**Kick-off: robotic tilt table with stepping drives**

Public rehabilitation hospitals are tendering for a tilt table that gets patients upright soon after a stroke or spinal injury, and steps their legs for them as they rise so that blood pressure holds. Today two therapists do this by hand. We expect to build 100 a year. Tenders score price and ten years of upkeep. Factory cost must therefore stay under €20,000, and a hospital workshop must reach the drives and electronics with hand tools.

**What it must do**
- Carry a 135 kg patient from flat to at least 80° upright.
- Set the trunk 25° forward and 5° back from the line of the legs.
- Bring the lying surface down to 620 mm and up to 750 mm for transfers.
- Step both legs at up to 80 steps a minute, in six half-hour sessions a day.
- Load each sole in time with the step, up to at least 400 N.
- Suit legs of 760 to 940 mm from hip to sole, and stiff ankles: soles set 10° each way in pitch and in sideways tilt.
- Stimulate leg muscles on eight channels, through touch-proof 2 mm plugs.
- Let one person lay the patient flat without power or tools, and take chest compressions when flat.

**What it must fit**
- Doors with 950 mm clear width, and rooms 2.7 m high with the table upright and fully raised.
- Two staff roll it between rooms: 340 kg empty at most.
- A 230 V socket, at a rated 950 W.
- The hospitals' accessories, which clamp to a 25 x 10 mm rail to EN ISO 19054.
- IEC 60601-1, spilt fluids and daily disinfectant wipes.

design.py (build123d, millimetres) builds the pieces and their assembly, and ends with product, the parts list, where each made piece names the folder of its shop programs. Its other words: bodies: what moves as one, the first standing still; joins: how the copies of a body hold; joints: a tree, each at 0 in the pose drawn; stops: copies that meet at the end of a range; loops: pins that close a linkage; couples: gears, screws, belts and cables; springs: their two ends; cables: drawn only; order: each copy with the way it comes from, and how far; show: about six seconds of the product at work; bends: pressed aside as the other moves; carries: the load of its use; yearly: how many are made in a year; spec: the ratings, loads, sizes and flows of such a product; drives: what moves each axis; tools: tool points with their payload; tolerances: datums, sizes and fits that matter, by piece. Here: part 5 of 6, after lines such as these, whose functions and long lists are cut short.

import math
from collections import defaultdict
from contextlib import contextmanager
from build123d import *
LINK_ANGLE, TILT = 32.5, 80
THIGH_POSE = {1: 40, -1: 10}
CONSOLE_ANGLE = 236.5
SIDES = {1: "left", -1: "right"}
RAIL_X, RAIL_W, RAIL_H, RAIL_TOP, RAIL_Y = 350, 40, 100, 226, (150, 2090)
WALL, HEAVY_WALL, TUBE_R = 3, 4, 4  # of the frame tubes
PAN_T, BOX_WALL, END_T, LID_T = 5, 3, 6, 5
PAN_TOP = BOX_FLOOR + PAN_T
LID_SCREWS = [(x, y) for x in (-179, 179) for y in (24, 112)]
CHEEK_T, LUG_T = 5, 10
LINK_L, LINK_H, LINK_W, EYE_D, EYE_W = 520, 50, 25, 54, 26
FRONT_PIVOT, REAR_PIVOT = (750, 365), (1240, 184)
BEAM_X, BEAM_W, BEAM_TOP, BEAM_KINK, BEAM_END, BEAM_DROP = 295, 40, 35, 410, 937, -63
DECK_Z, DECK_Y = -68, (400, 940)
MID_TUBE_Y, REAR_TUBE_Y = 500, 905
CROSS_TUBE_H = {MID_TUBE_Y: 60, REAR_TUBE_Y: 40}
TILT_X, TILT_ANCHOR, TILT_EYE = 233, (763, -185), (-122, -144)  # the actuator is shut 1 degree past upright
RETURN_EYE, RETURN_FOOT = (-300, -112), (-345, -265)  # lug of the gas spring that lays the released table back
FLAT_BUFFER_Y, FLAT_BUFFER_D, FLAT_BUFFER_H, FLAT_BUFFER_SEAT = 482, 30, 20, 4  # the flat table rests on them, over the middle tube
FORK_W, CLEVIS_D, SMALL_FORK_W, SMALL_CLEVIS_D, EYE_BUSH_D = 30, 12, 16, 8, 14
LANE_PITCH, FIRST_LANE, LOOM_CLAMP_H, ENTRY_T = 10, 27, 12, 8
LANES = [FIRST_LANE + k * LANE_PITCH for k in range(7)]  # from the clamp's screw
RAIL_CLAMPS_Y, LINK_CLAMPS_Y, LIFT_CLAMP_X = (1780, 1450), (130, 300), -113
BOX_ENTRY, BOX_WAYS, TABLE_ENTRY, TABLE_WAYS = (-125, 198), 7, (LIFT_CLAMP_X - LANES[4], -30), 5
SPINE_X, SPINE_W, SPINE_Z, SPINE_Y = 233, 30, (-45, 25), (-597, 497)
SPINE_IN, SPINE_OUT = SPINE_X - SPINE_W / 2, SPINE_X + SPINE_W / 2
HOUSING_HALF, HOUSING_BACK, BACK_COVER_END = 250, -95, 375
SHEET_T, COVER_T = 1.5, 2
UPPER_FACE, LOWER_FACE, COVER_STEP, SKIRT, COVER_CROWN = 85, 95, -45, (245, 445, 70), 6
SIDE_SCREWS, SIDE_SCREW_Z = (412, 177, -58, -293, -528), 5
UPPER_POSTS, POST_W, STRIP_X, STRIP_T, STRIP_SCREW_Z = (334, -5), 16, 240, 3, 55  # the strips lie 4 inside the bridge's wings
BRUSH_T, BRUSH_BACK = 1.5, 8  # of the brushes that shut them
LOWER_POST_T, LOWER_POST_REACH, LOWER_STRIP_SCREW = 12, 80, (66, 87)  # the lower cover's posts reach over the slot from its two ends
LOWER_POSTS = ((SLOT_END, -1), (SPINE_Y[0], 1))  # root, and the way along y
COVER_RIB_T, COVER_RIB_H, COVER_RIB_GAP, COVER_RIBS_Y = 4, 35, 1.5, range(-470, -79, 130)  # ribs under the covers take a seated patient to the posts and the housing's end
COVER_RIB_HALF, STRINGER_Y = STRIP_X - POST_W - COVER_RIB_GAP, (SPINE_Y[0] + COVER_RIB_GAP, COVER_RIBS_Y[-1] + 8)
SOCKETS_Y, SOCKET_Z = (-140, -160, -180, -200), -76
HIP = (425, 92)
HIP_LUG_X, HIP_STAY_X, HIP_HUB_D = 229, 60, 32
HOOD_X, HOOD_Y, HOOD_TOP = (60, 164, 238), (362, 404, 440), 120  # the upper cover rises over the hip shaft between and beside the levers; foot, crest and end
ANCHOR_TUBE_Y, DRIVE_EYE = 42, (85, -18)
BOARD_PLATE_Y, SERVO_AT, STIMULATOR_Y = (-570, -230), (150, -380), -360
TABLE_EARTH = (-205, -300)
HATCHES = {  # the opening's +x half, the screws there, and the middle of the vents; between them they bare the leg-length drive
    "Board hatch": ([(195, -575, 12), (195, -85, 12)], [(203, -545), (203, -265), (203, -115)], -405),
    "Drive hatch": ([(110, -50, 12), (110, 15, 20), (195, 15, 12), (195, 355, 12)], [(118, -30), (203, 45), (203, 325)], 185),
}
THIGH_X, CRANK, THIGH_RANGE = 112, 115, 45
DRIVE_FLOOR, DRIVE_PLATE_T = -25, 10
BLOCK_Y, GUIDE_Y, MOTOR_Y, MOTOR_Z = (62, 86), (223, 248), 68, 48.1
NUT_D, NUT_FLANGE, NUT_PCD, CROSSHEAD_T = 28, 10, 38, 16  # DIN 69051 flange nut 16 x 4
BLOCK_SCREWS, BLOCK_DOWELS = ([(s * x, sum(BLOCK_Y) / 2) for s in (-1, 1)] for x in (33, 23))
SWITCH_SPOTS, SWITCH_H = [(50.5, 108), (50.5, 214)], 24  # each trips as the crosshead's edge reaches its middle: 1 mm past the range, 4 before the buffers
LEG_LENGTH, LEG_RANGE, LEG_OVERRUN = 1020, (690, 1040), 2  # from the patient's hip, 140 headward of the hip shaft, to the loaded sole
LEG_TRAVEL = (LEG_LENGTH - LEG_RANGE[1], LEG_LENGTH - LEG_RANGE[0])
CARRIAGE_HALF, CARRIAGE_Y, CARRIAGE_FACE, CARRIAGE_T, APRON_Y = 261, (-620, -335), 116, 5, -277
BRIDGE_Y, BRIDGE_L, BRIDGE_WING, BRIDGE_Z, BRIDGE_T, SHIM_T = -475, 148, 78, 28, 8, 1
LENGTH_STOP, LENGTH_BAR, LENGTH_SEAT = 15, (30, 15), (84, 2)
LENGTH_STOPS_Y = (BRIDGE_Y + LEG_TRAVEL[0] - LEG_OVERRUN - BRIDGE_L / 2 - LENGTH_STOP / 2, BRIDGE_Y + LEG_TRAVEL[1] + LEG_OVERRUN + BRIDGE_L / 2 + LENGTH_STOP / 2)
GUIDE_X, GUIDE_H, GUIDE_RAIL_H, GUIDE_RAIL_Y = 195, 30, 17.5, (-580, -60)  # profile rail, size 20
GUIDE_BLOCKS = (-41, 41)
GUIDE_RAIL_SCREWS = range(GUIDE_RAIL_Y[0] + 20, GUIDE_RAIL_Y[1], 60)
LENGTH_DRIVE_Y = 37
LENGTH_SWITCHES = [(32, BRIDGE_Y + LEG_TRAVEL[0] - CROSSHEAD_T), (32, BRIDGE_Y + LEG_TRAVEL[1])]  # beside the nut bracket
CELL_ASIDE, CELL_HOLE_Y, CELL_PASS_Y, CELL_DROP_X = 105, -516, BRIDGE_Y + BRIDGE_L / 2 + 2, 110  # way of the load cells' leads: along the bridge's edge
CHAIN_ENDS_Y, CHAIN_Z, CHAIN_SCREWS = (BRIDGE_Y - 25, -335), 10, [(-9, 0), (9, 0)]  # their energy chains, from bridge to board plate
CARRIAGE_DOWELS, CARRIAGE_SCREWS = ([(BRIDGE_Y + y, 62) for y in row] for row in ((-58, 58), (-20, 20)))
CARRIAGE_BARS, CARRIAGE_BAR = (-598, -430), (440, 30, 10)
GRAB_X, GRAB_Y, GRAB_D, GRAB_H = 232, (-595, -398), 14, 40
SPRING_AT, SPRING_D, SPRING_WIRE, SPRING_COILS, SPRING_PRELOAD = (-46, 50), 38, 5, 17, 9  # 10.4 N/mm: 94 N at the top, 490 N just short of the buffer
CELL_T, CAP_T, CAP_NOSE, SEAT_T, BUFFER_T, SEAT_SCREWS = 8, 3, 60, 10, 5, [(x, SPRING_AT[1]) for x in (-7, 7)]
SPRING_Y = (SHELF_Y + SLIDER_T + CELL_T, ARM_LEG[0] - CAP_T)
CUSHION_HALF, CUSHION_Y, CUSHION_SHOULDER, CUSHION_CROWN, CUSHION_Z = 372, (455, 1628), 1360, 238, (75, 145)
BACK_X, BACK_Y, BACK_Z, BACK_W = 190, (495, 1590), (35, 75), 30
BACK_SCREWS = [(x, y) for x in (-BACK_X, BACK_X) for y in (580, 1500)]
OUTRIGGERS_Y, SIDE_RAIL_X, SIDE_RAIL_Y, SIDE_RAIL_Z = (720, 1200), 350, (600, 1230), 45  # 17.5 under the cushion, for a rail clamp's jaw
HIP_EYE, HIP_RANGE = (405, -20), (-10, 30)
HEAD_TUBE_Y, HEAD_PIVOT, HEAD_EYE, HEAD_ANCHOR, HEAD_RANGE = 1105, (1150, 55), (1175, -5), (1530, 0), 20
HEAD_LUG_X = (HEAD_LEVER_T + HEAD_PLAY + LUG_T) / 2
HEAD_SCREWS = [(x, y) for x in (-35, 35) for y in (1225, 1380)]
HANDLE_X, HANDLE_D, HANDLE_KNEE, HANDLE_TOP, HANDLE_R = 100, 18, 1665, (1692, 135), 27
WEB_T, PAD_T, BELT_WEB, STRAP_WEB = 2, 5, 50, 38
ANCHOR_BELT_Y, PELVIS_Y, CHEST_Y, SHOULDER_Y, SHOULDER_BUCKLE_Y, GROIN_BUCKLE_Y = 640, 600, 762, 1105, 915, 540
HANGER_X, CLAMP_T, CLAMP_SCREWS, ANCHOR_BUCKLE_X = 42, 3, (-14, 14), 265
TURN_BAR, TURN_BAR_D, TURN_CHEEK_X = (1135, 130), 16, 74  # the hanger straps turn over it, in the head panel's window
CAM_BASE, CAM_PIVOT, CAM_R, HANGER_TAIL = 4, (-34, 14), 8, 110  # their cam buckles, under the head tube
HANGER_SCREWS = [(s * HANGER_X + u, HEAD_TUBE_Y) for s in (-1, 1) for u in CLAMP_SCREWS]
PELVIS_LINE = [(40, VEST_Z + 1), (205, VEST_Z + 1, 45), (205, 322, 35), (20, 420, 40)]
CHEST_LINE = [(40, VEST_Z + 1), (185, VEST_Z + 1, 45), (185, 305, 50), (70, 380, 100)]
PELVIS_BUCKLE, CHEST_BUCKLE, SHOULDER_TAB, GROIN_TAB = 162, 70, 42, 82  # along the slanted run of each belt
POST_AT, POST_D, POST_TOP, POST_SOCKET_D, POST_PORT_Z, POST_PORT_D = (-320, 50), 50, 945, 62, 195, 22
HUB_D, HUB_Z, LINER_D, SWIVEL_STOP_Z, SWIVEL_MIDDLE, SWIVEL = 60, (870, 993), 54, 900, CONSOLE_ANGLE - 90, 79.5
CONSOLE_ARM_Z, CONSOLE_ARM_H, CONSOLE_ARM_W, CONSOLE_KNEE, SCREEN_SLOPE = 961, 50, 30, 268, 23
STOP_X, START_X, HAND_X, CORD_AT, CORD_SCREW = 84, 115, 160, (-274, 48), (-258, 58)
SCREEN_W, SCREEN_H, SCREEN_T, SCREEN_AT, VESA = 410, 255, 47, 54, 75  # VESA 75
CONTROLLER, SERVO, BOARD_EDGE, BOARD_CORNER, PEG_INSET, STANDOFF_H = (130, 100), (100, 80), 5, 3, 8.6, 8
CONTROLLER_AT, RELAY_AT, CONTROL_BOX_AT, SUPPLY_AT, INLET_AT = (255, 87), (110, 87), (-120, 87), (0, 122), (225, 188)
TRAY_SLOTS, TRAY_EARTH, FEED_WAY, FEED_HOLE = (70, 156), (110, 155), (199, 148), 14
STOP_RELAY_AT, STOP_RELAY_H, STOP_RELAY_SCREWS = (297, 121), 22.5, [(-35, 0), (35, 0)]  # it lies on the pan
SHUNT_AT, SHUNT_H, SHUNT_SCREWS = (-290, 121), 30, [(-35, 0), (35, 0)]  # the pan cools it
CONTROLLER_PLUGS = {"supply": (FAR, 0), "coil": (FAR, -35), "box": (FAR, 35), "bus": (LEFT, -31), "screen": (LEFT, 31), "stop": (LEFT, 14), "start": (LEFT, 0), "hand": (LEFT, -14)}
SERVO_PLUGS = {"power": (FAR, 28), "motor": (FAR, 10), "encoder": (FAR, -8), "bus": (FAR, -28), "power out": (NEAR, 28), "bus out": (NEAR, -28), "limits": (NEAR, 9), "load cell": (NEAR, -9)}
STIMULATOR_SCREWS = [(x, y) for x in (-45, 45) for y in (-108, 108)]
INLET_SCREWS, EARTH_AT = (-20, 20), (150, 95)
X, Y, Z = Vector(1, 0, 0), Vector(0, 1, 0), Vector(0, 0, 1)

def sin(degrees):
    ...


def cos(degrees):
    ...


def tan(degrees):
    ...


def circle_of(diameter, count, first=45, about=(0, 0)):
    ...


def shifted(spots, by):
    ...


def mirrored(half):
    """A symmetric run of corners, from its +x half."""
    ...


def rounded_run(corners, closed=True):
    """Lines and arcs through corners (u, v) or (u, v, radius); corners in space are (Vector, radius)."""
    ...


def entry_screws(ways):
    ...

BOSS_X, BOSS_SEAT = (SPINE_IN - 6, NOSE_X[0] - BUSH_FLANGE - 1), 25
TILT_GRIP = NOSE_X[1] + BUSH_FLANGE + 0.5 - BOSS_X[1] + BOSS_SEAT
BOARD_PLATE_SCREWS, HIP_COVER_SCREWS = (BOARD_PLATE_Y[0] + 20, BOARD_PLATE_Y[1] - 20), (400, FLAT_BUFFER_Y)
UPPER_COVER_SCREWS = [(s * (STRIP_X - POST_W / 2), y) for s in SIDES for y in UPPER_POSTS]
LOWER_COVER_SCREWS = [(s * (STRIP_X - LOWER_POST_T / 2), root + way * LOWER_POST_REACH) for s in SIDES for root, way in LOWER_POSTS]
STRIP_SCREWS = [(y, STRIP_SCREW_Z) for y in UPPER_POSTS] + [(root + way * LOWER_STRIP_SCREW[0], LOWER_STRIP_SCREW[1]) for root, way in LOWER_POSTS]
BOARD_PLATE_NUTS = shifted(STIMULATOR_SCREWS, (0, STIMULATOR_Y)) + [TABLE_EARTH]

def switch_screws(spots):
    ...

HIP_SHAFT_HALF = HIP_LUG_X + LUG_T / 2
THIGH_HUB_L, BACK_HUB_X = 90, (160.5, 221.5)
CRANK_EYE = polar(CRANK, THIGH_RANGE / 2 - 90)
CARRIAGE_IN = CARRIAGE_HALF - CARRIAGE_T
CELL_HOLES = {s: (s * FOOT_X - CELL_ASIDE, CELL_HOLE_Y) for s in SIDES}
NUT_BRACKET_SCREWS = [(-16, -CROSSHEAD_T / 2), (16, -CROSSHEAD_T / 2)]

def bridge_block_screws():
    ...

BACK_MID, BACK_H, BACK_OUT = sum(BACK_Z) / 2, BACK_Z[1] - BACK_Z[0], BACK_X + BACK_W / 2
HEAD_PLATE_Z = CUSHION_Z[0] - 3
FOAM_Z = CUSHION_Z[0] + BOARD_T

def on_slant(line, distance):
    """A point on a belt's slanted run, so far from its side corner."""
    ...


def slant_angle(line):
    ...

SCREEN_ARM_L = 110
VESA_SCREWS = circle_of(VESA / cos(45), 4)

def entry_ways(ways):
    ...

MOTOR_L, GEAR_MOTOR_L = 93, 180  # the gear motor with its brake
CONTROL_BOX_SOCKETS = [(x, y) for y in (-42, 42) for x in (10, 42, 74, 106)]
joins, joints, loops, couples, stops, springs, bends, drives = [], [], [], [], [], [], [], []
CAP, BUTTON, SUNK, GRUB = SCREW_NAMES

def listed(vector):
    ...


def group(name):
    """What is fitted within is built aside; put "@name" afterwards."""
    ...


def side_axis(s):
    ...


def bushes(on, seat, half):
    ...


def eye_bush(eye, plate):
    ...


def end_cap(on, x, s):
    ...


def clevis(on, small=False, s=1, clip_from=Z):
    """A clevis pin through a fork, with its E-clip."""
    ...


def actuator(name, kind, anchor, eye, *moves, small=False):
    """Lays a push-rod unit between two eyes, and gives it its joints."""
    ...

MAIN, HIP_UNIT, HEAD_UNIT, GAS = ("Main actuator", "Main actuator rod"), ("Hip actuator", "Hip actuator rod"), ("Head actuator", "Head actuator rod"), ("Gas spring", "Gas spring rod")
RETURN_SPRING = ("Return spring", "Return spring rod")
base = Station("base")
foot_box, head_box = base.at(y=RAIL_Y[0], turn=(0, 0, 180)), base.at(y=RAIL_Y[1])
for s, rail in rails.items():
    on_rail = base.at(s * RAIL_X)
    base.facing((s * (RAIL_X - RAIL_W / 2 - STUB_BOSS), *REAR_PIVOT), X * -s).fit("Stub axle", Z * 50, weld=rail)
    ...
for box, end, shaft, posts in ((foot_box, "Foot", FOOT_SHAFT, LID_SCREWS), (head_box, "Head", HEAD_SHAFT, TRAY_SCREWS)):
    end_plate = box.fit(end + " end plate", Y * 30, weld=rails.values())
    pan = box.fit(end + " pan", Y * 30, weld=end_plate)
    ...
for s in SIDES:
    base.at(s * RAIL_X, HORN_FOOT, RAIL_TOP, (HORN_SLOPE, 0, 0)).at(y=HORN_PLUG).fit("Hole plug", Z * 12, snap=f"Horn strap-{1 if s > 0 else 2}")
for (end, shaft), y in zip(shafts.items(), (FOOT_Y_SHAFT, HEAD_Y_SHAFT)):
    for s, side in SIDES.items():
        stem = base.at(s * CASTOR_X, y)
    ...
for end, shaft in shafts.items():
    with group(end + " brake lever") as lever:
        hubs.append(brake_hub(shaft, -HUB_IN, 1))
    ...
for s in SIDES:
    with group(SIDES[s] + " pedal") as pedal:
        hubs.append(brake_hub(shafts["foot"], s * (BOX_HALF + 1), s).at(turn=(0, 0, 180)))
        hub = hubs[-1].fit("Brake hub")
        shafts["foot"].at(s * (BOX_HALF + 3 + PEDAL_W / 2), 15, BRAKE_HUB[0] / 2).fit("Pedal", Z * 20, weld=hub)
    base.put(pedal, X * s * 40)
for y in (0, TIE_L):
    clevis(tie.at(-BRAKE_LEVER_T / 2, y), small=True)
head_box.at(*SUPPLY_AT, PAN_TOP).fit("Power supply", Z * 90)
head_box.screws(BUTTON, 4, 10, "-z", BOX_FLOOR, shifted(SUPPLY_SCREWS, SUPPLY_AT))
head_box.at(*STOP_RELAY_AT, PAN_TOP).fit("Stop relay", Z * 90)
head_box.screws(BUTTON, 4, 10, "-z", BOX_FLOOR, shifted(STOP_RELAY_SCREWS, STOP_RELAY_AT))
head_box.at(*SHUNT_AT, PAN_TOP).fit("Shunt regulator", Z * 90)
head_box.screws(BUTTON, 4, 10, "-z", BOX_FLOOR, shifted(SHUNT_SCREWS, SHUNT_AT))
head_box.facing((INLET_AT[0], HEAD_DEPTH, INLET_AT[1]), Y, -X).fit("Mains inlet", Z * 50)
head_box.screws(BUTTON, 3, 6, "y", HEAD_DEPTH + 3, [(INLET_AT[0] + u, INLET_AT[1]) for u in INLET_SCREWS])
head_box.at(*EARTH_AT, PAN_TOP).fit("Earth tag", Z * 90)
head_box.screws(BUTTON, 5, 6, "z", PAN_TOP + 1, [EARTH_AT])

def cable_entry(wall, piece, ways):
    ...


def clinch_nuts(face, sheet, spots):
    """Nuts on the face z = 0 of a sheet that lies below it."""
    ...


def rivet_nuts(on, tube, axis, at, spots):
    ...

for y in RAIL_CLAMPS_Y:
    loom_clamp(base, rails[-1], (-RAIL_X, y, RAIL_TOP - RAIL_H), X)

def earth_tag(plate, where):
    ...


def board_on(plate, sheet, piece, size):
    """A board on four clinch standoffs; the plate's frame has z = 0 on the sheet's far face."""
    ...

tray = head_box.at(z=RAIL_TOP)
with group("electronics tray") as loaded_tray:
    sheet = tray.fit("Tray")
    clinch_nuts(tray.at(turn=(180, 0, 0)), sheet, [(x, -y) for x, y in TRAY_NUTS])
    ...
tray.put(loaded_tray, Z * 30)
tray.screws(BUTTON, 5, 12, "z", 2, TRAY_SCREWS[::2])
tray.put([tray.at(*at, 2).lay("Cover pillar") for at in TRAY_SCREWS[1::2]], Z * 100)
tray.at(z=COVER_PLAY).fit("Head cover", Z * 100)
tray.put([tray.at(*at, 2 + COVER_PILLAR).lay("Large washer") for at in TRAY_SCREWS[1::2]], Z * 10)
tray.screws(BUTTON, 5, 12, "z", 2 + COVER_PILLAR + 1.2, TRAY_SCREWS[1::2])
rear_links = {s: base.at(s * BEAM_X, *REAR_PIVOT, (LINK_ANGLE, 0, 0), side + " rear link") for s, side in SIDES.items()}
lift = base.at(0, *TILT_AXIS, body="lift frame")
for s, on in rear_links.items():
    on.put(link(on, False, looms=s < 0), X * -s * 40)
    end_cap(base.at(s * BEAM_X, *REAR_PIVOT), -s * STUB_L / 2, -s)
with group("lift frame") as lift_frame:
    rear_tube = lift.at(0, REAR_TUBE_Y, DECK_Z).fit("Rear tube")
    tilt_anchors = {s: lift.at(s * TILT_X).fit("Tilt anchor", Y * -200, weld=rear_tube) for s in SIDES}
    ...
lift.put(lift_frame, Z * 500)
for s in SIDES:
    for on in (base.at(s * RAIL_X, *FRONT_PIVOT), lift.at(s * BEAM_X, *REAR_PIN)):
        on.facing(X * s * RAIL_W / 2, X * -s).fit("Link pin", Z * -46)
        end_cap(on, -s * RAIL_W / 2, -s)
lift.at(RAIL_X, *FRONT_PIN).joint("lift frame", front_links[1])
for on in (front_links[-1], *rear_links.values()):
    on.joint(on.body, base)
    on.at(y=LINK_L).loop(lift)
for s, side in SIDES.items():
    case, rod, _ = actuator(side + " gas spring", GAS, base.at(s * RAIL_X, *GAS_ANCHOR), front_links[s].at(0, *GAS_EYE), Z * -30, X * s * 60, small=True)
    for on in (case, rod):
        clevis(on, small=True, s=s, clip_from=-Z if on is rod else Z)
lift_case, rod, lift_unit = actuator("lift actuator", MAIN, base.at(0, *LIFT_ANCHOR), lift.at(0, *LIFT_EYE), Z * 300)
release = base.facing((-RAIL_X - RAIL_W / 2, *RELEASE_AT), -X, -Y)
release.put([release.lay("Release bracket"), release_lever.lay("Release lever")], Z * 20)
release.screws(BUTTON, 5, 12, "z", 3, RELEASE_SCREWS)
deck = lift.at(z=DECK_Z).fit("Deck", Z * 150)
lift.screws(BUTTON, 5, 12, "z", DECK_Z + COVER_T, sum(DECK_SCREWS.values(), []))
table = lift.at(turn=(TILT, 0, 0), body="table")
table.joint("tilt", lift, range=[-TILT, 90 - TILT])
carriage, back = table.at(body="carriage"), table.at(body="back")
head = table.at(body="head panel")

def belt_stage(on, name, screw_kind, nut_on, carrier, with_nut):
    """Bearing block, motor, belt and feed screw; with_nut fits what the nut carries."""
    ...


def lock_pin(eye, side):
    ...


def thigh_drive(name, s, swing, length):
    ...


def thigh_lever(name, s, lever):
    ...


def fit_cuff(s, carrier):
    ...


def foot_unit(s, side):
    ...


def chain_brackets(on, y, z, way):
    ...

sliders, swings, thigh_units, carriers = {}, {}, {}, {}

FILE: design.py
with group("table") as whole_table:
    with group("spine") as spine:  # MAG welded
        anchor_tube = table.at(0, ANCHOR_TUBE_Y, SPINE_Z[0] + 30).fit("Anchor tube")
        drive_lugs = {x: table.at(x, *DRIVE_EYE).fit("Drive lug", Y * 20, weld=anchor_tube) for x in (-THIGH_X, 0, THIGH_X)}
        for s in SIDES:
            table.at(s * HIP_STAY_X).fit("Hip stay", Y * 20, weld=anchor_tube)
        beams = [table.at(s * SPINE_X).fit("Spine beam", X * s * 20, weld=anchor_tube) for s in SIDES]
        table.at(0, LENGTH_DRIVE_Y - sum(BLOCK_Y) / 2, DRIVE_EYE[1] - DRIVE_FLOOR).fit("Length bar", Z * 40, weld=beams)
        housing_end = table.at(y=SPINE_Y[0]).fit("Housing end", Y * -20, weld=beams)
        tilt_lug = table.at(TILT_X).fit("Tilt lug", Z * -20, weld=beams[0])
        return_lug = table.at(-TILT_X).fit("Return lug", Z * -20, weld=beams[1])
        length_stops = {}
        for beam, s in zip(beams, SIDES):
            table.facing(X * s * BOSS_X[0], X * s).fit("Spine boss", Z * 45, weld=beam)
            bar = table.at(s * GUIDE_X, z=BRIDGE_Z - GUIDE_H).fit("Rail bar", X * -s * 10, Z * -80, weld=beam)
            length_stops[s] = [table.at(s * (2 * GUIDE_X - SPINE_IN - LENGTH_STOP / 2), y).fit("Length stop", X * -s * 20, weld=bar) for y in LENGTH_STOPS_Y]
            table.at(s * HIP_LUG_X).fit("Hip lug", Z * 20, weld=beam)
            posts = [table.at(s * (STRIP_X - POST_W / 2), y, SPINE_Z[1]).fit("Upper post", Z * 80, weld=beam) for y in UPPER_POSTS]
            for (root, way), carrier in zip(LOWER_POSTS, (posts[1], housing_end)):
                table.at(s * (STRIP_X - LOWER_POST_T / 2), root, turn=(0, 0, 90 - 90 * way)).fit("Lower post", Y * 20, weld=carrier)
    table.put(spine)
    for x, drive_lug in drive_lugs.items():
        eye_bush(table.at(x, *DRIVE_EYE), drive_lug)
    eye_bush(table.at(TILT_X, *TILT_EYE), tilt_lug)
    eye_bush(table.at(-TILT_X, *RETURN_EYE), return_lug)
    for beam, s in zip(beams, SIDES):
        rivet_nuts(table, beam, side_axis(s), s * SPINE_OUT, [(y, SIDE_SCREW_Z) for y in SIDE_SCREWS])
        rivet_nuts(table, beam, "-z", SPINE_Z[0], [(s * SPINE_X, y) for y in BOARD_PLATE_SCREWS + HIP_COVER_SCREWS])

    # leg length
    for s in SIDES:
        rail = table.at(s * GUIDE_X, z=BRIDGE_Z - GUIDE_H)
        runners = [rail.at(y=BRIDGE_Y + y, body="carriage").lay("Guide runner") for y in GUIDE_BLOCKS]
        table.put([rail.lay("Carriage rail"), *runners], Z * 110)
        rail.screws(CAP, 5, 16, "z", 9, [(0, y) for y in GUIDE_RAIL_SCREWS[4:]])
        rail.screws(CAP, 5, 16, "z", 9, [(0, y) for y in GUIDE_RAIL_SCREWS[:4]], aside={runner: table.way(Y * 200) for runner in runners})
    length_drive = table.at(0, LENGTH_DRIVE_Y, DRIVE_EYE[1], (180, 0, 0))
    with group("length drive") as built:
        length_unit = belt_stage(length_drive, "leg length", "Lead", length_drive.at(y=LENGTH_DRIVE_Y - BRIDGE_Y, body="carriage"), "Nut bracket", lambda: None)
    table.put(built, Z * -130)
    length_drive.screws(CAP, 6, 25, "-z", DRIVE_FLOOR - LENGTH_BAR[1] + LENGTH_SEAT[1], BLOCK_SCREWS)
    carriage.at(0, BRIDGE_Y - CROSSHEAD_T / 2, BRIDGE_Z - 8).fit("Dowel 5x16", Z * 12, press="Nut bracket-1")
    with group("bridge") as built:
        bridge = carriage.fit("Bridge")
        chain_brackets(carriage, CHAIN_ENDS_Y[0], BRIDGE_Z, -Z)
    carriage.put(built, Z * 12, Y * 45, Z * 70)
    carriage.screws(CAP, 5, 14, "z", BRIDGE_Z + BRIDGE_T, bridge_block_screws())
    carriage.screws(CAP, 6, 20, "z", BRIDGE_Z + BRIDGE_T, shifted(NUT_BRACKET_SCREWS, (0, BRIDGE_Y)))
    carriage.put([carriage.at(s * CELL_DROP_X, BRIDGE_Y, BRIDGE_Z).lay("Long grommet", snap=bridge) for s in SIDES], Z * 15)
    stop_to_stop = [LEG_TRAVEL[0] - LEG_OVERRUN, LEG_TRAVEL[1] + LEG_OVERRUN]
    carriage.at(y=BRIDGE_Y).joint("leg length", table, Y, "slide", range=stop_to_stop)
    stops.extend({"joint": "leg length", "at": at, "between": [bridge, end]} for ends in length_stops.values() for at, end in zip(stop_to_stop, ends))

    # thigh drives, back frame and the hip shaft that carries both
    for s, side in SIDES.items():
        name = side + " thigh"
        lever = table.at(s * THIGH_X, *HIP, (-THIGH_POSE[s], 0, 0), name)
        swings[s], yoke, thigh_units[s] = thigh_drive(name, s, *table.at(s * THIGH_X, *DRIVE_EYE).toward(lever.at(0, *CRANK_EYE), name + " drive"))
        built, carriers[s] = thigh_lever(name, s, lever)
        table.put(built, Z * 160)
        clevis(yoke, s=s, clip_from=-Z)
        lock_pin(yoke, -1)
        lever.joint(name, table, -X, range=[-THIGH_POSE[s], THIGH_RANGE - THIGH_POSE[s]])
        yoke.loop(lever)
    with group("back frame") as back_frame:  # MAG welded
        hip_tube = back.at(y=BACK_Y[0] + 20).fit("Hip tube")
        hip_crank = back.fit("Hip crank", Y * -60, weld=hip_tube)
        tubes = [back.at(s * BACK_X).fit("Back tube", Y * 20, weld=hip_tube) for s in SIDES]
        head_tube = back.at(y=HEAD_TUBE_Y).fit("Head tube", Z * 50, weld=tubes)
        top_tube = back.at(y=BACK_Y[1] - 20).fit("Top tube", Y * 20, weld=tubes)
        back.fit("Head anchor", Z * -20, weld=top_tube)
        back.put([back.facing((s * HANDLE_X, BACK_Y[1] - 40, BACK_MID), Y).lay("Handle sleeve", weld=top_tube) for s in SIDES], Y * 45)
        back_hubs = []
        for side_tube, s in zip(tubes, SIDES):
            arm = back.at(s * BACK_X).fit("Back arm", Y * -20, weld=hip_tube)
            back_hubs.append(back.facing((s * BACK_HUB_X[0], *HIP), X * s).fit("Back hub", Z * 70, weld=arm))
            back.at(s * HEAD_LUG_X).fit("Head hinge lug", Y * 20, weld=head_tube)
            for y in OUTRIGGERS_Y:
                across = back.at(y=y, turn=(0, 0, 90 - 90 * s))
                outrigger = across.fit("Outrigger", X * 20, weld=side_tube)
                across.fit("Rail post", Z * -20, weld=outrigger)
        cheeks = [back.at(s * TURN_CHEEK_X).fit("Turn cheek", Y * 20, weld=head_tube) for s in SIDES]
        back.at(0, *TURN_BAR).fit("Turn bar", Z * 30, weld=cheeks)
        rivet_nuts(back, head_tube, "-z", BACK_Z[0], HANGER_SCREWS)
        for hub, s in zip(back_hubs, SIDES):
            back.put([back.facing((s * (BACK_OUT + 4), y, BACK_MID), X * s).lay("Tube plug", press=cross) for cross, y in ((hip_tube, BACK_Y[0] + 20), (top_tube, BACK_Y[1] - 20))], X * s * 15)
            bushes(back.at(s * sum(BACK_HUB_X) / 2, *HIP), hub, (BACK_HUB_X[1] - BACK_HUB_X[0]) / 2)
        eye_bush(back.at(0, *HIP_EYE), hip_crank)
    table.put(back_frame, Y * 160)
    table.facing((0, *HIP), X).fit("Hip shaft", Z * 490)
    for s in SIDES:
        end_cap(table.at(0, *HIP), s * HIP_SHAFT_HALF, s)
    back.at(0, *HIP).joint("hip", table, range=list(HIP_RANGE))
    hip_case, rod, hip_unit = actuator("hip actuator", HIP_UNIT, table.at(0, *DRIVE_EYE), back.at(0, *HIP_EYE), Z * -130)
    clevis(hip_case)
    clevis(rod, clip_from=-Z)

    # head panel
    with group("head lever") as built:
        head_lever = head.fit("Head lever")
        head.fit("Head plate", Z * 10, weld=head_lever)
    head.put(built, Z * 45, Y * 40, Z * 100)
    clevis(back.at(HEAD_LUG_X + (LUG_T - FORK_W) / 2, *HEAD_PIVOT), clip_from=Z)
    head.at(0, *HEAD_PIVOT).joint("head raise", back, range=[0, HEAD_RANGE])
    head_case, rod, head_unit = actuator("head actuator", HEAD_UNIT, back.at(0, *HEAD_ANCHOR), head.at(0, *HEAD_EYE), Z * 50, small=True)
    for on in (head_case, rod):
        clevis(on, small=True, s=-1)

    # boards, stimulator and covers
    underside = table.at(z=SPINE_Z[0], turn=(0, 180, 0))
    with group("board plate") as built:
        sheet = table.fit("Board plate")
        clinch_nuts(table.at(z=SPINE_Z[0]), sheet, BOARD_PLATE_NUTS)
        table.put([table.at(*at, SPINE_Z[0]).lay("Limit switch") for at in LENGTH_SWITCHES], Z * 10)
        table.screws(CAP, 3, 30, "z", SPINE_Z[0] + SWITCH_H, switch_screws(LENGTH_SWITCHES))
        chain_brackets(table, CHAIN_ENDS_Y[1], SPINE_Z[0], Z)
        earth_tag(underside, (-TABLE_EARTH[0], TABLE_EARTH[1]))
        for s in SIDES:
            board_on(underside.at(-s * SERVO_AT[0], SERVO_AT[1]), sheet, "Servo board", SERVO)
        underside.at(0, STIMULATOR_Y, 2).fit("Stimulator", Z * 10)
        underside.screws(BUTTON, 4, 8, "z", 5, shifted(STIMULATOR_SCREWS, (0, STIMULATOR_Y)))
    table.put(built, Z * -120)
    table.screws(BUTTON, 5, 12, "-z", SPINE_Z[0] - 2, [(s * SPINE_X, y) for s in SIDES for y in BOARD_PLATE_SCREWS])
    table.fit("Hip cover", Z * -80)
    table.screws(BUTTON, 5, 12, "-z", SPINE_Z[0] - SHEET_T, [(s * SPINE_X, HIP_COVER_SCREWS[0]) for s in SIDES])
    for s in SIDES:
        seat = table.facing((s * SPINE_X, FLAT_BUFFER_Y, SPINE_Z[0] - SHEET_T), -Z)
        buffer = seat.fit("Flat buffer", Z * 10)
        seat.screws(BUTTON, 5, 16, "z", FLAT_BUFFER_SEAT, reach=FLAT_BUFFER_H)
        stops.append({"joint": "tilt", "at": -TILT, "between": [buffer, deck]})
    with group("back cover") as built:
        back_cover = table.fit("Back cover")
        for _, hatch_screws, _ in HATCHES.values():
            clinch_nuts(table.at(z=HOUSING_BACK + SHEET_T), back_cover, mirrored(hatch_screws))
        clinch_nuts(table.at(*TABLE_ENTRY, HOUSING_BACK + SHEET_T), back_cover, entry_screws(TABLE_WAYS))
    table.put(built, Z * -190)
    for piece, (_, hatch_screws, _) in HATCHES.items():
        table.at(z=HOUSING_BACK).fit(piece, Z * -10)
        table.screws(BUTTON, 4, 6, "-z", HOUSING_BACK - SHEET_T, mirrored(hatch_screws))
    cable_entry(table.facing((*TABLE_ENTRY, HOUSING_BACK), -Z), "Table cable entry", TABLE_WAYS)
    for s in SIDES:
        table.screws(BUTTON, 5, 12, side_axis(s), s * (SPINE_OUT + SHEET_T), [(y, SIDE_SCREW_Z) for y in SIDE_SCREWS])
        table.put([table.facing((s * (SPINE_OUT + SHEET_T), y, SOCKET_Z), X * s).lay("Lead socket", snap=back_cover) for y in SOCKETS_Y], X * s * 20)
        with group(SIDES[s] + " side strip") as built:
            side_strip = table.at(s * (STRIP_X + STRIP_T / 2)).fit("Side strip")
            bends.append([table.at(s * (STRIP_X - BRUSH_T / 2)).fit("Slot brush", X * -s * 10, glue=side_strip), bridge])
        table.put(built, X * s * 2, Z * 100)
        table.screws(BUTTON, 4, 10, side_axis(s), s * (STRIP_X + STRIP_T), STRIP_SCREWS)
    with group("upper cover") as built:  # TIG welded
        upper_cover = table.fit("Upper cover")
        table.put([table.at(s * (x + inward * COVER_T / 2)).lay("Hood cheek", weld=upper_cover) for s in SIDES for x, inward in zip(HOOD_X, (-1, 1, -1))], Z * -45)
        table.at(y=UPPER_POSTS[1]).fit("Crown rib", Z * -20, weld=upper_cover)
    table.put(built, Z * 5, Y * -12, Y * -12 + Z * 5.5, Y * -500, Z * 60)
    table.screws(BUTTON, 4, 10, "z", UPPER_FACE, UPPER_COVER_SCREWS)
    with group("lower cover") as built:  # TIG welded in stitches; the stringers only on their inner sides
        lower_cover, under = table.fit("Lower cover"), table.at(z=LOWER_FACE - COVER_T)
        cover_ribs = [under.at(y=y).fit("Cover rib", Z * -20, weld=lower_cover) for y in COVER_RIBS_Y]
        for s in SIDES:
            under.at(s * (COVER_RIB_HALF + COVER_RIB_T / 2)).fit("Cover stringer", X * s * 30, weld=[lower_cover, *cover_ribs])
    table.put(built, Z * 60)
    table.screws(BUTTON, 4, 10, "z", LOWER_FACE, LOWER_COVER_SCREWS)

    # carriage with the foot units
    with group("carriage") as built:
        shell = carriage.fit("Carriage")
        carriage.fit("Apron", Y * 10, weld=shell)
        for y in CARRIAGE_BARS:
            carriage.at(0, y, CARRIAGE_FACE - CARRIAGE_T).fit("Carriage bar", Z * -20, weld=shell)
        carriage.put([carriage.at(*at, CARRIAGE_FACE - CARRIAGE_T).lay("Lead grommet", snap=shell) for at in CELL_HOLES.values()], Z * 12)
        for s, side in SIDES.items():
            carriage.at(s * GRAB_X, z=CARRIAGE_FACE).fit("Grab handle", Z * 10)
            carriage.screws(BUTTON, 6, 12, "-z", CARRIAGE_FACE - CARRIAGE_T, [(s * GRAB_X, y) for y in GRAB_Y])
            sliders[s] = foot_unit(s, side)
    carriage.put(built, Z * 130)
    for s in SIDES:
        carriage.at(s * (CARRIAGE_IN - SHIM_T / 2)).fit("Carriage shim", Z * -85)
        carriage.screws(BUTTON, 6, 12, side_axis(s), s * CARRIAGE_HALF, CARRIAGE_SCREWS)
    for s in SIDES:  # the dowel holes are reamed through carriage and bridge, screwed together; the two and their shims are marked as a set
        carriage.put([carriage.facing((s * CARRIAGE_HALF, *at), X * -s).lay("Dowel 10x14", press=bridge) for at in CARRIAGE_DOWELS], X * s * 20)

    # handle, rails, cushions and cuffs
    with group("top handle") as built:
        back.fit("Top handle")
        back.put(back.facing((-HANDLE_X + HANDLE_R, *HANDLE_TOP), X).lay("Handle grip", press="Top handle-1"), along="Top handle-1")
    back.put(built, Y * 20)
    back.screws(CAP, 8, 55, "-y", BACK_Y[1] - 40, [(s * HANDLE_X, BACK_MID) for s in SIDES])
    for s in SIDES:
        back.at(s * (SIDE_RAIL_X + 5), z=SIDE_RAIL_Z, turn=(0, 90 - 90 * s, 0)).fit("Accessory rail", X * 10)
        back.screws(SUNK, 8, 20, side_axis(s), s * (SIDE_RAIL_X + 10), [(y, SIDE_RAIL_Z) for y in OUTRIGGERS_Y])
    for on, name in ((head, "Head"), (back, "Back")):
        with group(name.lower() + " cushion") as built:
            board = on.fit(name + " board")
            if on is back:
                back.put([back.at(*at, FOAM_Z - 2).lay("T-nut", press=board) for at in BACK_SCREWS], Z * 15)  # driven in by their prongs
            foam = on.fit(name + " foam", Z * 10, glue=board)
            cover = on.fit(name + " skin", Z * 80, glue=[board, foam])  # its hem is also stapled under the board
            if on is back:
                back.fit("Hip flap", Y * -10, sew=cover)
        on.put(built, Z * 90)
    head.put([head.facing((*at, HEAD_PLATE_Z), -Z).lay("Pan screw") for at in HEAD_SCREWS], Z * -130)
    back.screws(BUTTON, 6, 16, "-z", BACK_Z[1] - WALL, BACK_SCREWS, reach=BACK_H)
base.put(whole_table, Y * -120, Z * 900)
for s in SIDES:
    pin = table.facing(X * s * (BOSS_X[1] - BOSS_SEAT + TILT_GRIP), X * -s)
    pin.fit("Tilt pin", Z * -100)
    pin.screws(SUNK, 8, 110, "-z", -5)
tilt_case, rod, tilt_unit = actuator("tilt actuator", MAIN, lift.at(TILT_X, *TILT_ANCHOR), table.at(TILT_X, *TILT_EYE), Z * 90)
for on in (tilt_case, rod):
    clevis(on, s=-1)
case, rod, _ = actuator("return spring", RETURN_SPRING, lift.at(-TILT_X, *TILT_ANCHOR), table.at(-TILT_X, *RETURN_EYE), Z * 60, X * 130, Y * -900)  # comes strapped short, and is fitted with the table flat
for on in (case, rod):
    clevis(on)
for s, carrier in carriers.items():
    fit_cuff(s, carrier)

# ---------------------------------------------------------------- console
post = base.at(*POST_AT, turn=(0, 0, SWIVEL_MIDDLE))
post_tube = post.fit("Post", Z * 90)
base.at(*POST_AT).screws(GRUB, 6, 6, "x", POST_D / 2 + 6, [(0, PAN_TOP + 15), (0, PAN_TOP + 60)])
base.facing((POST_AT[0], POST_AT[1] + POST_SOCKET_D / 2, POST_PORT_Z), Y).fit("Cable bush", Z * 10, press="Post socket-1")
with group("foot lid") as built:
    lid = foot_box.at(z=RAIL_TOP).fit("Foot lid")
    base.at(*CORD_AT, RAIL_TOP).fit("Lead grommet", Z * 10, snap=lid)
    base.screws(BUTTON, 4, 6, "z", RAIL_TOP + LID_T, [CORD_SCREW])
base.put(built, Z * 740)
foot_box.screws(SUNK, 5, 16, "z", RAIL_TOP + LID_T, LID_SCREWS)
collar = base.at(*POST_AT, RAIL_TOP + LID_T)
collar.fit("Post collar", Z * 730)
collar.screws(GRUB, 5, 5, "-x", -POST_D / 2 - 5, [(0, 18)])
console = base.at(*POST_AT, turn=(0, 0, CONSOLE_ANGLE), body="console")
console_arm = console.at(z=CONSOLE_ARM_Z)
knee = console_arm.at(CONSOLE_KNEE, turn=(0, SCREEN_SLOPE, 0))
screen = knee.at(SCREEN_AT, z=CONSOLE_ARM_H / 2 + 4)
with group("console arm") as built:
    hub = console.fit("Console hub")
    console.at(z=HUB_Z[1]).fit("Hub cap", Z * 10, weld=hub)
    console.facing((0, -LINER_D / 2 - 0.2, SWIVEL_STOP_Z), -Y).fit("Stop boss", Z * 10, weld=hub)
    arm = console_arm.fit("Console arm", X * 20, weld=hub)
    lower_arm = knee.fit("Screen arm", X * 20, weld=arm)
    screen.at(z=-4).fit("Screen plate", Z * 10, weld=lower_arm)
    console.at(z=HUB_Z[0], turn=(0, 0, -90)).fit("Hub liner", Z * -90, press=hub)
console.put(built, Z * 90)
swivel_stop, = console.screws(GRUB, 8, 12, "-y", WALL - POST_D / 2 - 12, [(0, SWIVEL_STOP_Z)])
console.joint("console", base, Z, range=[-SWIVEL, SWIVEL], holds_by="hand")  # upright axis: it stays where it is put, by the liner's drag
stops.extend({"joint": "console", "at": at, "between": [swivel_stop, post_tube]} for at in (-SWIVEL, SWIVEL))
knee.facing(X * SCREEN_ARM_L, X).fit("Arm plug", Z * 15, press=lower_arm)
screen.put([screen.lay(piece) for piece in ("Screen back", "Screen frame", "Screen glass")], Z * 20)
screen.screws(CAP, 4, 12, "-z", -4, VESA_SCREWS)
console_arm.at(STOP_X, z=CONSOLE_ARM_H / 2).fit("Stop button", Z * 25)
console_arm.at(START_X, z=CONSOLE_ARM_H / 2).fit("Start button", Z * 20)
hand_control = console_arm.facing((HAND_X, CONSOLE_ARM_W / 2, 32), Y, -X)
hand_control.fit("Hand control", Z * 20, magnet=arm)

# ---------------------------------------------------------------- harness, sewn flat and buckled
# With its eight buckles open it lies flat, and the patient is slid on and off. Two more, and the two cam buckles, let it off the table.
# The belts adjust at their buckles; they are drawn at one length, most without their free ends
with group("harness") as harness:
    vest = back.fit("Vest")
    anchors = [back.at(y=ANCHOR_BELT_Y, turn=(0, 0, 90 - 90 * s)) for s in SIDES]
    for half in anchors:
        half.at(ANCHOR_BUCKLE_X, z=CUSHION_Z[1]).fit("Belt buckle", Z * 20)
    back.put(anchors[0].lay("Anchor belt", sew=vest), in_place="threaded")
    belts = {}
    for name, line, y, buckle in (("Pelvic", PELVIS_LINE, PELVIS_Y, PELVIS_BUCKLE), ("Chest", CHEST_LINE, CHEST_Y, CHEST_BUCKLE)):
        halves = {s: back.at(y=y, turn=(0, 0, 90 - 90 * s)) for s in SIDES}
        x, z = on_slant(line, buckle)
        for half in halves.values():  # the buckles are captive in the webbing's sewn loops
            half.at(x, 0, z, (0, slant_angle(line), 0)).at(z=-WEB_T / 2).fit("Belt buckle", Z * 20)
        belts[name] = {s: half.lay(name + " belt", sew=vest) for s, half in halves.items()}
        back.put(belts[name].values(), in_place="threaded")
        if name == "Pelvic":
            for s, half in halves.items():
                half.at(y=s * 25).fit("Hip pad", Y * s * 130, sew=belts[name][s])
        cushion = halves[1].fit(name + " pad", Y * -100)
        back.put(halves[1].lay(name + " link", sew=cushion), in_place="threaded")
    for s in SIDES:
        shoulder, groin = (back.at(s * x, 0, z, (0, s * slant_angle(PELVIS_LINE), 0)) for x, z in (on_slant(PELVIS_LINE, tab) for tab in (SHOULDER_TAB, GROIN_TAB)))
        groin.at(0, GROIN_BUCKLE_Y, WEB_T / 2, (0, 0, 90)).fit("Strap buckle", Z * 20)
        back.put(groin.lay("Groin tab", sew=belts["Pelvic"][s]), in_place="threaded")
        back.put(groin.lay("Groin strap", sew=vest), in_place="threaded")
        shoulder.at(0, SHOULDER_BUCKLE_Y, WEB_T / 2, (0, 0, 90)).fit("Strap buckle", Z * 20)
        strap = shoulder.lay("Shoulder strap", sew=vest)
        back.put(strap, in_place="threaded")
        shoulder.fit("Shoulder pad", X * s * 80, sew=strap)
        back.put(shoulder.lay("Front strap", sew=belts["Pelvic"][s]), in_place="threaded")
back.put(harness, Y * 900, Z * 200)
for (s, side), half in zip(SIDES.items(), anchors):
    back.put(half.lay("Anchor tab"), in_place="threaded")
    clamp = half.facing((SIDE_RAIL_X + 10 + WEB_T, 0, SIDE_RAIL_Z), X)
    clamp.fit("Strap clamp", Z * 10)
    clamp.screws(BUTTON, 5, 14, "z", CLAMP_T, [(u, 0) for u in CLAMP_SCREWS])
    buckle = back.facing((s * HANGER_X, HEAD_TUBE_Y, BACK_Z[0]), -Z, -X)
    cam = buckle.at(0, *CAM_PIVOT, body=side + " hanger cam")
    unit = [cam.lay("Hanger cam"), buckle.lay("Hanger buckle")]
    buckle.put(unit, Z * 30)
    buckle.screws(SUNK, 5, 16, "z", CAM_BASE, [(u, 0) for u in CLAMP_SCREWS])
    cam.joint(side + " hanger cam", back, range=[-15, 0], holds_by=unit)
    back.put(back.at(s * HANGER_X).lay("Hanger strap", sew=vest), in_place="threaded")  # sewn to the vest beforehand

# ================================================================ cables
# Supply rails
#   230 V 10 A   inlet with switch, fuses and filter -> supply, and through the stop relay's first contact -> control box;
#                earth to tags on head pan, tray and table
#   48 V 10.5 A  supply (25 A peak) -> safety contactor -> power loom (2 x 2.5 mm2 and earth) -> both servo boards, each with a 10 A fuse;
#                a motor takes its 20 A only at low speed, and then draws under 10 A from this rail;
#                what a sinking leg gives back goes into a shunt regulator on the contactor's load side, which holds the rail under 52 V
#   24 V 14 A    control box -> four actuators and the length motor, and nothing else
#   24 V 4 A     supply's second output -> controller board -> stop relay, screen and table bus; it stays on after a stop
#   5 V, 3.3 V   made on each board, for its logic, encoder and load cell
# Loads and inputs
#   lift, tilt, hip and head actuators, with pulse sensors  control box: a socket and a cable each
#   length motor, absolute encoder, two limit switches      control box: a socket and a cable of their own
#   length motor's brake, 0.3 A                             across the motor's leads, so it grips whenever they are dead
#   control box                                             controller board, a bus cable
#   thigh motors, 3.2 A and 20 A peak                       H-bridge of that side's servo board, motor cable
#   thigh encoders, limit switches, load cells              inputs of that side's servo board, a lead each; the cells' in energy chains
#   stimulator                                              table bus; a lead from each channel to its socket
#   stop button, 2 NC                                       the stop relay's two pulsed inputs, by a cable of its own
#   stop relay, three doubled contacts                      control box's mains; contactor's coil; enable line of servo boards and stimulator.
#                                                           So a stop takes the power from all seven motors, and the brakes hold
#   contactor's mirror contact                              stop relay's feedback loop, which must be shut before it resets; the controller
#                                                           board reads it, the coil and the enable line, and arms after the start button
#   start button, screen                                    controller board, through the post and the right rail
#   hand control                                            controller board, coiled cord; the table moves only while a key is held
cables = []
BLACK_SHEATH, GREY_SHEATH, WHITE_SHEATH, EARTH_SHEATH = "black rubber", "#9a9b94 rubber", "#dcdcd2 rubber", "#9bb53a rubber"


def cable(diameter, finish, *runs):
    """Each run is a station and corners in its frame; corners are rounded to a little over three diameters."""
    corners = [(on.body, Vector(on.point(*at))) for on, *points in runs for at in points]
    ways = [(b - a).normalized() for (_, a), (_, b) in zip(corners, corners[1:])]
    through = [[corners[0][0], listed(corners[0][1]), listed(ways[0])]]
    for (body, at), came, goes in zip(corners[1:], ways, ways[1:]):
        cut_short = 3.2 * diameter * tan(came.get_angle(goes) / 2)
        through += [[body, listed(at - came * cut_short), listed(came)], [body, listed(at + goes * cut_short), listed(goes)]][:2 if cut_short > 0.5 else 1]
    cables.append({"d": diameter, "finish": finish, "through": through + [[corners[-1][0], listed(corners[-1][1]), listed(ways[-1])]]})


def plug(plugs, size, name, *lengths, at=(0, 0)):
    """A board's connector at its edge, and points straight out from it."""
    (u, v), along = plugs[name]
    x, y = u * size[0] / 2 + abs(v) * along + at[0], v * size[1] / 2 + abs(u) * along + at[1]
    return [(x + u * length, y + v * length, STANDOFF_H + 6) for length in lengths]


def at_controller(name, *lengths):
    return tray, *plug(CONTROLLER_PLUGS, CONTROLLER, name, *lengths, at=CONTROLLER_AT)


def at_servo(s, name, *lengths):
    return underside, *plug(SERVO_PLUGS, SERVO, name, *lengths, at=(-s * SERVO_AT[0], SERVO_AT[1]))


def at_control_box(socket, *heights):
    return tray, *((*shifted(CONTROL_BOX_SOCKETS, CONTROL_BOX_AT)[socket], z) for z in heights)


SEATED, (NEAR_SLOT, FAR_SLOT), ENTRY_Z, STOP_RELAY_TOP = 30, TRAY_SLOTS, BOX_ENTRY[1], PAN_TOP + STOP_RELAY_H

# ---------------------------------------------------------------- head-end box
cable(7, BLACK_SHEATH, (head_box, (225, 130, 172), (225, 100, 172), (180, 100, 162), (105, 100, 162)))
cable(6, BLACK_SHEATH, (head_box, (239, 148, 204), (264, 148, 204), (264, 148, STOP_RELAY_TOP)))
cable(6, BLACK_SHEATH, (head_box, (264, 116, STOP_RELAY_TOP), (264, 116, 202), (205, 116, 202), (185, 136, 202), (NEAR_SLOT, 136, 202), (NEAR_SLOT, 136, 288)), at_control_box(7, 62, SEATED))
cable(3, EARTH_SHEATH, (head_box, (211, 138, 170), (192, 138, 170), (185, 110, 153), (175, EARTH_AT[1], 152), (EARTH_AT[0] + 5, EARTH_AT[1], 152)))
cable(7, BLACK_SHEATH, (head_box, (105, 124, 162), (FAR_SLOT + 3, 124, 162), (FAR_SLOT + 3, 124, 258), (132, 124, 258)))
cable(3, EARTH_SHEATH, (head_box, (EARTH_AT[0], EARTH_AT[1] + 5, 152), (EARTH_AT[0], 112, 152), (FAR_SLOT - 8, 112, 250), (FAR_SLOT - 8, 150, 250)), (tray, (135, TRAY_EARTH[1], 4), (TRAY_EARTH[0] + 4, TRAY_EARTH[1], 4)))
cable(5, BLACK_SHEATH, (head_box, (88, 126, 262), (NEAR_SLOT - 9, 126, 262), (NEAR_SLOT - 9, 126, 212), (SHUNT_AT[0] + 35, 126, 212), (SHUNT_AT[0] + 35, 126, PAN_TOP + SHUNT_H)))
cable(5, GREY_SHEATH, at_controller("coil", 0, 24), (tray, (122, 161, 16), (122, 132, 16)))
cable(5, BLACK_SHEATH, (head_box, (105, 162, 162), (FEED_WAY[0], 162, 162), (*FEED_WAY, 200)), (tray, (*FEED_WAY, 50), (255, 161, 50)), at_controller("supply", 24, 0))
cable(5, GREY_SHEATH, at_controller("box", 0, 24), (tray, (290, 161, 76), (60, 161, 76)), at_control_box(6, 76, SEATED))
cable(4, GREY_SHEATH, (head_box, (330, 101, STOP_RELAY_TOP), (330, 101, 211), (FAR_SLOT, 101, 211)), at_controller("stop", 34, 0))


def out_of_box(way, x, y):
    """From under the tray, across the box and out through one way of its cable entry."""
    hole = BOX_ENTRY[0] + entry_ways(BOX_WAYS)[way][0]
    return head_box, (x, y, ENTRY_Z), (hole, y, ENTRY_Z), (hole, -70, ENTRY_Z)


def from_control_box(socket, height, way, y):
    return at_control_box(socket, SEATED, height), (tray, (NEAR_SLOT + 5, y, height)), out_of_box(way, NEAR_SLOT + 5, y)


cable(6, GREY_SHEATH, *from_control_box(3, 62, 6, 31), (base, (-110, 1930, 120)), (lift_case, (-125, 290, 30), (-58, 290, 0), (-58, 199, 0)))


# ---------------------------------------------------------------- looms: clamped under the right rail, rear link and lift frame, with a slack loop at each pin
def up_the_link(way):
    lane, under = LANES[way], LOOM_CLAMP_H / 2
    rail_x, link_x, lift_x, rail_z, link_z = lane - RAIL_X, lane - BEAM_X, LIFT_CLAMP_X - LANES[-1 - way], RAIL_TOP - RAIL_H - under, -LINK_H / 2 - under
    rear_z = DECK_Z - CROSS_TUBE_H[REAR_TUBE_Y] - under
    return ((base, (rail_x, RAIL_CLAMPS_Y[0] + 90, rail_z), (rail_x, RAIL_CLAMPS_Y[1] - 40, rail_z), (link_x, 1310, 125), (link_x, REAR_PIVOT[0] - 60, 125)),
            (rear_links[-1].at(BEAM_X), (link_x, -55, 35), (link_x, 25, 35), (link_x, LINK_CLAMPS_Y[0] - 40, link_z), (link_x, LINK_CLAMPS_Y[1] + 35, link_z), (lift_x, LINK_L - 90, -42), (lift_x, LINK_L + 80, -55)),
            (lift, (lift_x, REAR_TUBE_Y + 80, rear_z), (lift_x, REAR_TUBE_Y - 50, rear_z)))


def into_table(way):
    x, y, z = LIFT_CLAMP_X - LANES[-1 - way], TABLE_ENTRY[1], DECK_Z - CROSS_TUBE_H[MID_TUBE_Y] - LOOM_CLAMP_H / 2
    return (*up_the_link(way), (lift, (x, MID_TUBE_Y + 70, z), (x, MID_TUBE_Y - 60, z), (x, 385, -160), (x, 330, -330), (x, 200, -300)), (table, (x, y, HOUSING_BACK - 70), (x, y, -64)))


GEAR_MOTOR_END = MOTOR_Y + GEAR_MOTOR_L
cable(6, GREY_SHEATH, *from_control_box(2, 72, 5, 42), *up_the_link(5), (lift, (-150, 700, -114), (-100, 620, -82), (90, 620, -82), (90, 470, -170)), (tilt_case, (-58, 290, 0), (-58, 199, 0)))
cable(6, GREY_SHEATH, at_controller("bus", 0, 34), out_of_box(4, FAR_SLOT, 54), *into_table(4), (table, (-135, -120, -60)), at_servo(-1, "bus", 60, 0))
cable(8, BLACK_SHEATH, (head_box, (88, 68, 262), (NEAR_SLOT - 9, 68, 262)), out_of_box(3, NEAR_SLOT - 9, 68), *into_table(3), at_servo(-1, "power", 60, 0))
cable(5, GREY_SHEATH, *from_control_box(1, 80, 2, 80), *into_table(2), (table, (-180, 60, -64), (-35, 120, -68), (-35, 330, -68), (-35, 330, 36)), (hip_case, (0, 235, 55), (0, 199, 55)))
cable(4, GREY_SHEATH, *from_control_box(4, 80, 1, 92), *into_table(1), (table, (-190, 70, -64), (-205, 130, -64), (-205, 280, -64), (-205, 330, 0), (-205, 400, 10), (-205, 440, -30), (-205, 480, 22)),
      (back, (-205, 545, 26), (-165, 600, 26), (-165, 1200, 26), (-60, 1260, -32), (36, 1280, -32)), (head_case, (36, 185, 0), (36, 131, 0)))
cable(6, GREY_SHEATH, *from_control_box(5, 70, 0, 104), *into_table(0), (table, (-190, -100, -72), (-60, -150, -84)), (length_drive, (-60, GEAR_MOTOR_END - 11, MOTOR_Z), (-15, GEAR_MOTOR_END - 11, MOTOR_Z)))
for k, (x, y) in enumerate(LENGTH_SWITCHES):  # they plug into the length motor's cap, and share its cable
    lane, z, cap = x + 50 + 6 * k, SPINE_Z[0] + 7, LENGTH_DRIVE_Y - GEAR_MOTOR_END + 6 + 8 * k
    cable(3, BLACK_SHEATH, (table, (x + 5, y, z), (lane, y, z), (lane, cap, z), (lane, cap, DRIVE_EYE[1] - MOTOR_Z), (15, cap, DRIVE_EYE[1] - MOTOR_Z)))
bowden_x = LANES[6] - BEAM_X
cable(5, BLACK_SHEATH, (release, (-22, 9, 12), (-70, 9, 12)), (base, (-RAIL_X - 32, 1140, 105), (-BEAM_X, 1200, 105), (bowden_x, 1260, 105), (bowden_x, REAR_PIVOT[0] - 75, 105)), *up_the_link(6)[1:],
      (lift, (-120, 800, -100), (100, 780, -98), (130, 790, -185), (150, 790, -260)), (tilt_case, (-20, 50, 75), (-20, 50, 28)))  # Bowden cable of the release

# ---------------------------------------------------------------- inside the leg housing
for name, diameter, reach in (("power", 8, 140), ("bus", 6, 120)):
    cable(diameter, BLACK_SHEATH if name == "power" else GREY_SHEATH, at_servo(-1, name + " out", 0, reach), at_servo(1, name + " out", reach, 0))
cable(3, EARTH_SHEATH, (table, (-SERVO_AT[0] - 33, SERVO_AT[1] + 40, -59), (-SERVO_AT[0] - 33, TABLE_EARTH[1], -59), (-192, TABLE_EARTH[1], -49), (TABLE_EARTH[0] + 4, TABLE_EARTH[1], -49)))
cable(6, GREY_SHEATH, at_servo(1, "bus", 0, 115), (table, (45, -225, -64), (45, STIMULATOR_Y + 100, -64)))
for s, swing in swings.items():
    x, end = s * THIGH_X, MOTOR_Y + MOTOR_L
    for name, diameter, u, z in (("motor", 6, 74, -78), ("encoder", 4, 84, -86)):
        cable(diameter, BLACK_SHEATH, at_servo(s, name, 0, 50), (table, (s * SERVO_AT[0], -200, z), (x + s * 20, -90, z), (x + s * 20, 130, z), (x + s * u, 200, z), (x + s * u, 275, z), (x + s * u, 275, 30)),
              (swing, (s * diameter, end + 28, MOTOR_Z), (s * diameter, end, MOTOR_Z)))
    for k, (u, v) in enumerate(SWITCH_SPOTS):
        cable(3, BLACK_SHEATH, (swing, (u + 5, v, DRIVE_FLOOR + 7), (u + 19, v, DRIVE_FLOOR + 7), (u + 19, v - 20, -42 - 5 * k)), (table, (x + 60, 90, -58 - 4 * k), (x + 10, 0, -58 - 4 * k), (s * 88, -240, -58 - 4 * k), (s * 88, -445, -58 - 4 * k)),
              at_servo(s, "limits", 25, 0))
    lead_z, edge_y, drop, upper, lower, bight = CARRIAGE_FACE - CARRIAGE_T - 5, CELL_PASS_Y, s * CELL_DROP_X, BRIDGE_Z - CHAIN_Z, SPINE_Z[0] + CHAIN_Z, CHAIN_ENDS_Y[0] - 50
    cell_y, (cell_x, cell_z) = SPRING_Y[0] - CELL_T / 2, SPRING_AT
    cable(3, BLACK_SHEATH, (sliders[s], (cell_x - SPRING_D / 2, cell_y, cell_z), (cell_x - 45, cell_y, cell_z)),
          (carriage, (*CELL_HOLES[s], 165), (*CELL_HOLES[s], lead_z), (s * 251, CELL_HOLE_Y + 15, lead_z - 2), (s * 251, edge_y, lead_z - 2), (s * 251, edge_y, 43), (s * 240, edge_y, 32), (s * 228, edge_y, 32),
           (s * 214, edge_y, 50), (s * 170, edge_y - 15, 50), (drop, BRIDGE_Y, 50), (drop, BRIDGE_Y, upper), (drop, bight + 22, upper), (drop, bight, upper - 16)),
          (table, (drop, bight, lower + 16), (drop, bight + 22, lower), (drop, -215, lower), (drop, -215, -68), (s * 80, -280, -68), (s * 80, -460, -68)), at_servo(s, "load cell", 40, 0))
    cable(8, "black plastic", (carriage, (drop, CHAIN_ENDS_Y[0] - 6, upper), (drop, bight, upper)), (table, (drop, bight, lower), (drop, CHAIN_ENDS_Y[1] - 6, lower)))  # energy chain; its links are left off
    for k, y in enumerate(SOCKETS_Y):
        cable(3, WHITE_SHEATH, (table, (s * (10 + 6 * k), STIMULATOR_Y + 100, -80), (s * (10 + 6 * k), -228 - 5 * k, -80), (s * (205 + 4 * k), -228 - 5 * k, -88), (s * (205 + 4 * k), y, SOCKET_Z), (s * (SPINE_OUT + SHEET_T - 14), y, SOCKET_Z)))

# ---------------------------------------------------------------- console, down the post and along the right rail
for k, (name, diameter, start) in enumerate((("screen", 6, ((screen, (80, 0, 0), (80, 0, -29)), (knee, (0, 0, 0)))), ("stop", 4, ((console_arm, (STOP_X - 8, 0, 10)),)), ("start", 4, ((console_arm, (START_X - 4, 4, 12), (START_X - 16, 10.3, 12), (STOP_X - 8, 10.3, 12)),)))):
    u, v = circle_of(9, 3, 90)[k]
    lane = plug(CONTROLLER_PLUGS, CONTROLLER, name, 0, at=CONTROLLER_AT)[0][1]
    end = [(head_box, (300, lane, 202), (300, lane, STOP_RELAY_TOP))] if name == "stop" else [(head_box, (FAR_SLOT, lane, 202)), at_controller(name, 34, 0)]
    cable(diameter, GREY_SHEATH, *start, (console_arm, (55, u, 5 - v), (0, u, 5 - v), (0, u, -150)),
          (base, *((POST_AT[0] + u, y, z) for y, z in ((POST_AT[1], 330), (POST_AT[1], POST_PORT_Z + v), (100, POST_PORT_Z + v))), (-345 + u, 130, 186 + v), (-345 + u, 250, 162 + v), (-345 + u, RAIL_Y[1] + 10, 162 + v)),
          (head_box, (-328 + u, 36, 196 + v), (-328 + u, lane, 202)), *end)
CORD_LINE, COIL_D, COIL_TURNS = [(168, 880), (166, 718, 900), (140, 500, 150), (85, 420, 80), (50, 405)], 16, 64
cord, coil = rounded_run(CORD_LINE, closed=False), []
for k in range(4 * COIL_TURNS + 1):
    at, along = cord @ (k / 4 / COIL_TURNS), cord % (k / 4 / COIL_TURNS)
    ahead, across = Vector(along.X, 0, along.Y), Vector(along.Y, 0, -along.X)
    round_by = (across * -sin(90 * k) + Y * cos(90 * k)) * (math.pi * COIL_D) + ahead * (cord.length / COIL_TURNS)
    coil.append([console.body, console.point(*Vector(at.X, 45, at.Y) + (across * cos(90 * k) + Y * sin(90 * k)) * (COIL_D / 2)), console.way(round_by.normalized())])
cable(2.5, GREY_SHEATH, (base, (-300, -5, 395), (-280, 20, 375), (*CORD_AT, 330), (*CORD_AT, 210), (-320, 115, 208), (-360, 132, 190), (-360, 250, 158), (-360, RAIL_Y[1] + 15, 158)),
      (head_box, (-320, 30, 190), (-320, 80, 216), (FAR_SLOT, 80, 216)), at_controller("hand", 34, -3))
cables[-1]["through"][:0] = [[console.body, hand_control.point(0, -75, 11), hand_control.way(-Y)], *coil]

# ---------------------------------------------------------------- electrode leads: through the grab handles and under the carriage
ELECTRODE_PLUGS = {-1: ("Red", [((-189, 446), 4), ((-169, 449), 4)]), 1: ("Blue", [((-146, 488), 22), ((-136, 482), 20)])}
for s, (colour, plugs) in ELECTRODE_PLUGS.items():
    x = s * (SPINE_OUT + SHEET_T)
    for k, (at, heading) in enumerate(plugs):
        on_floor = base.at(*at, 4, (-90, 0, -heading))
        on_floor.fit(colour + " electrode plug", Y * -30)
        cable(2, BLACK_SHEATH, (table, (x - s * 6, SOCKETS_Y[3 - k], SOCKET_Z), (x + s * (14 + 3 * k), SOCKETS_Y[3 - k], SOCKET_Z), (x + s * (16 + 3 * k), -290, 60)),
              (carriage, (s * (264 + 3 * k), -365, 125), (s * (GRAB_X + 10), -420 - 4 * k, 132), (s * (215 - 3 * k), -450, 122), (s * (215 - 3 * k), -622, 122)),
              (base, (s * (215 - 3 * k), 545, 2), (s * 300, 420 + 10 * k, 2), (s * 320, 560, 2), (s * 150, 620 + 5 * k, 2)), (on_floor, (0, 0, 140), (0, 0, 55)))

# ================================================================ pieces
WHITE, GREY, BLACK = "#e9e6d8 paint", "#a9a79b paint", "black paint"
S235, S355, DC01, C45, TURNING = "mild steel S235", "structural steel S355", "steel DC01", "steel C45", "free-cutting steel 11SMnPb30"
ALUMINIUM, SHEET_ALUMINIUM, STAINLESS = "aluminium 6061-T6", "aluminium 5052-H32", "stainless steel 304"
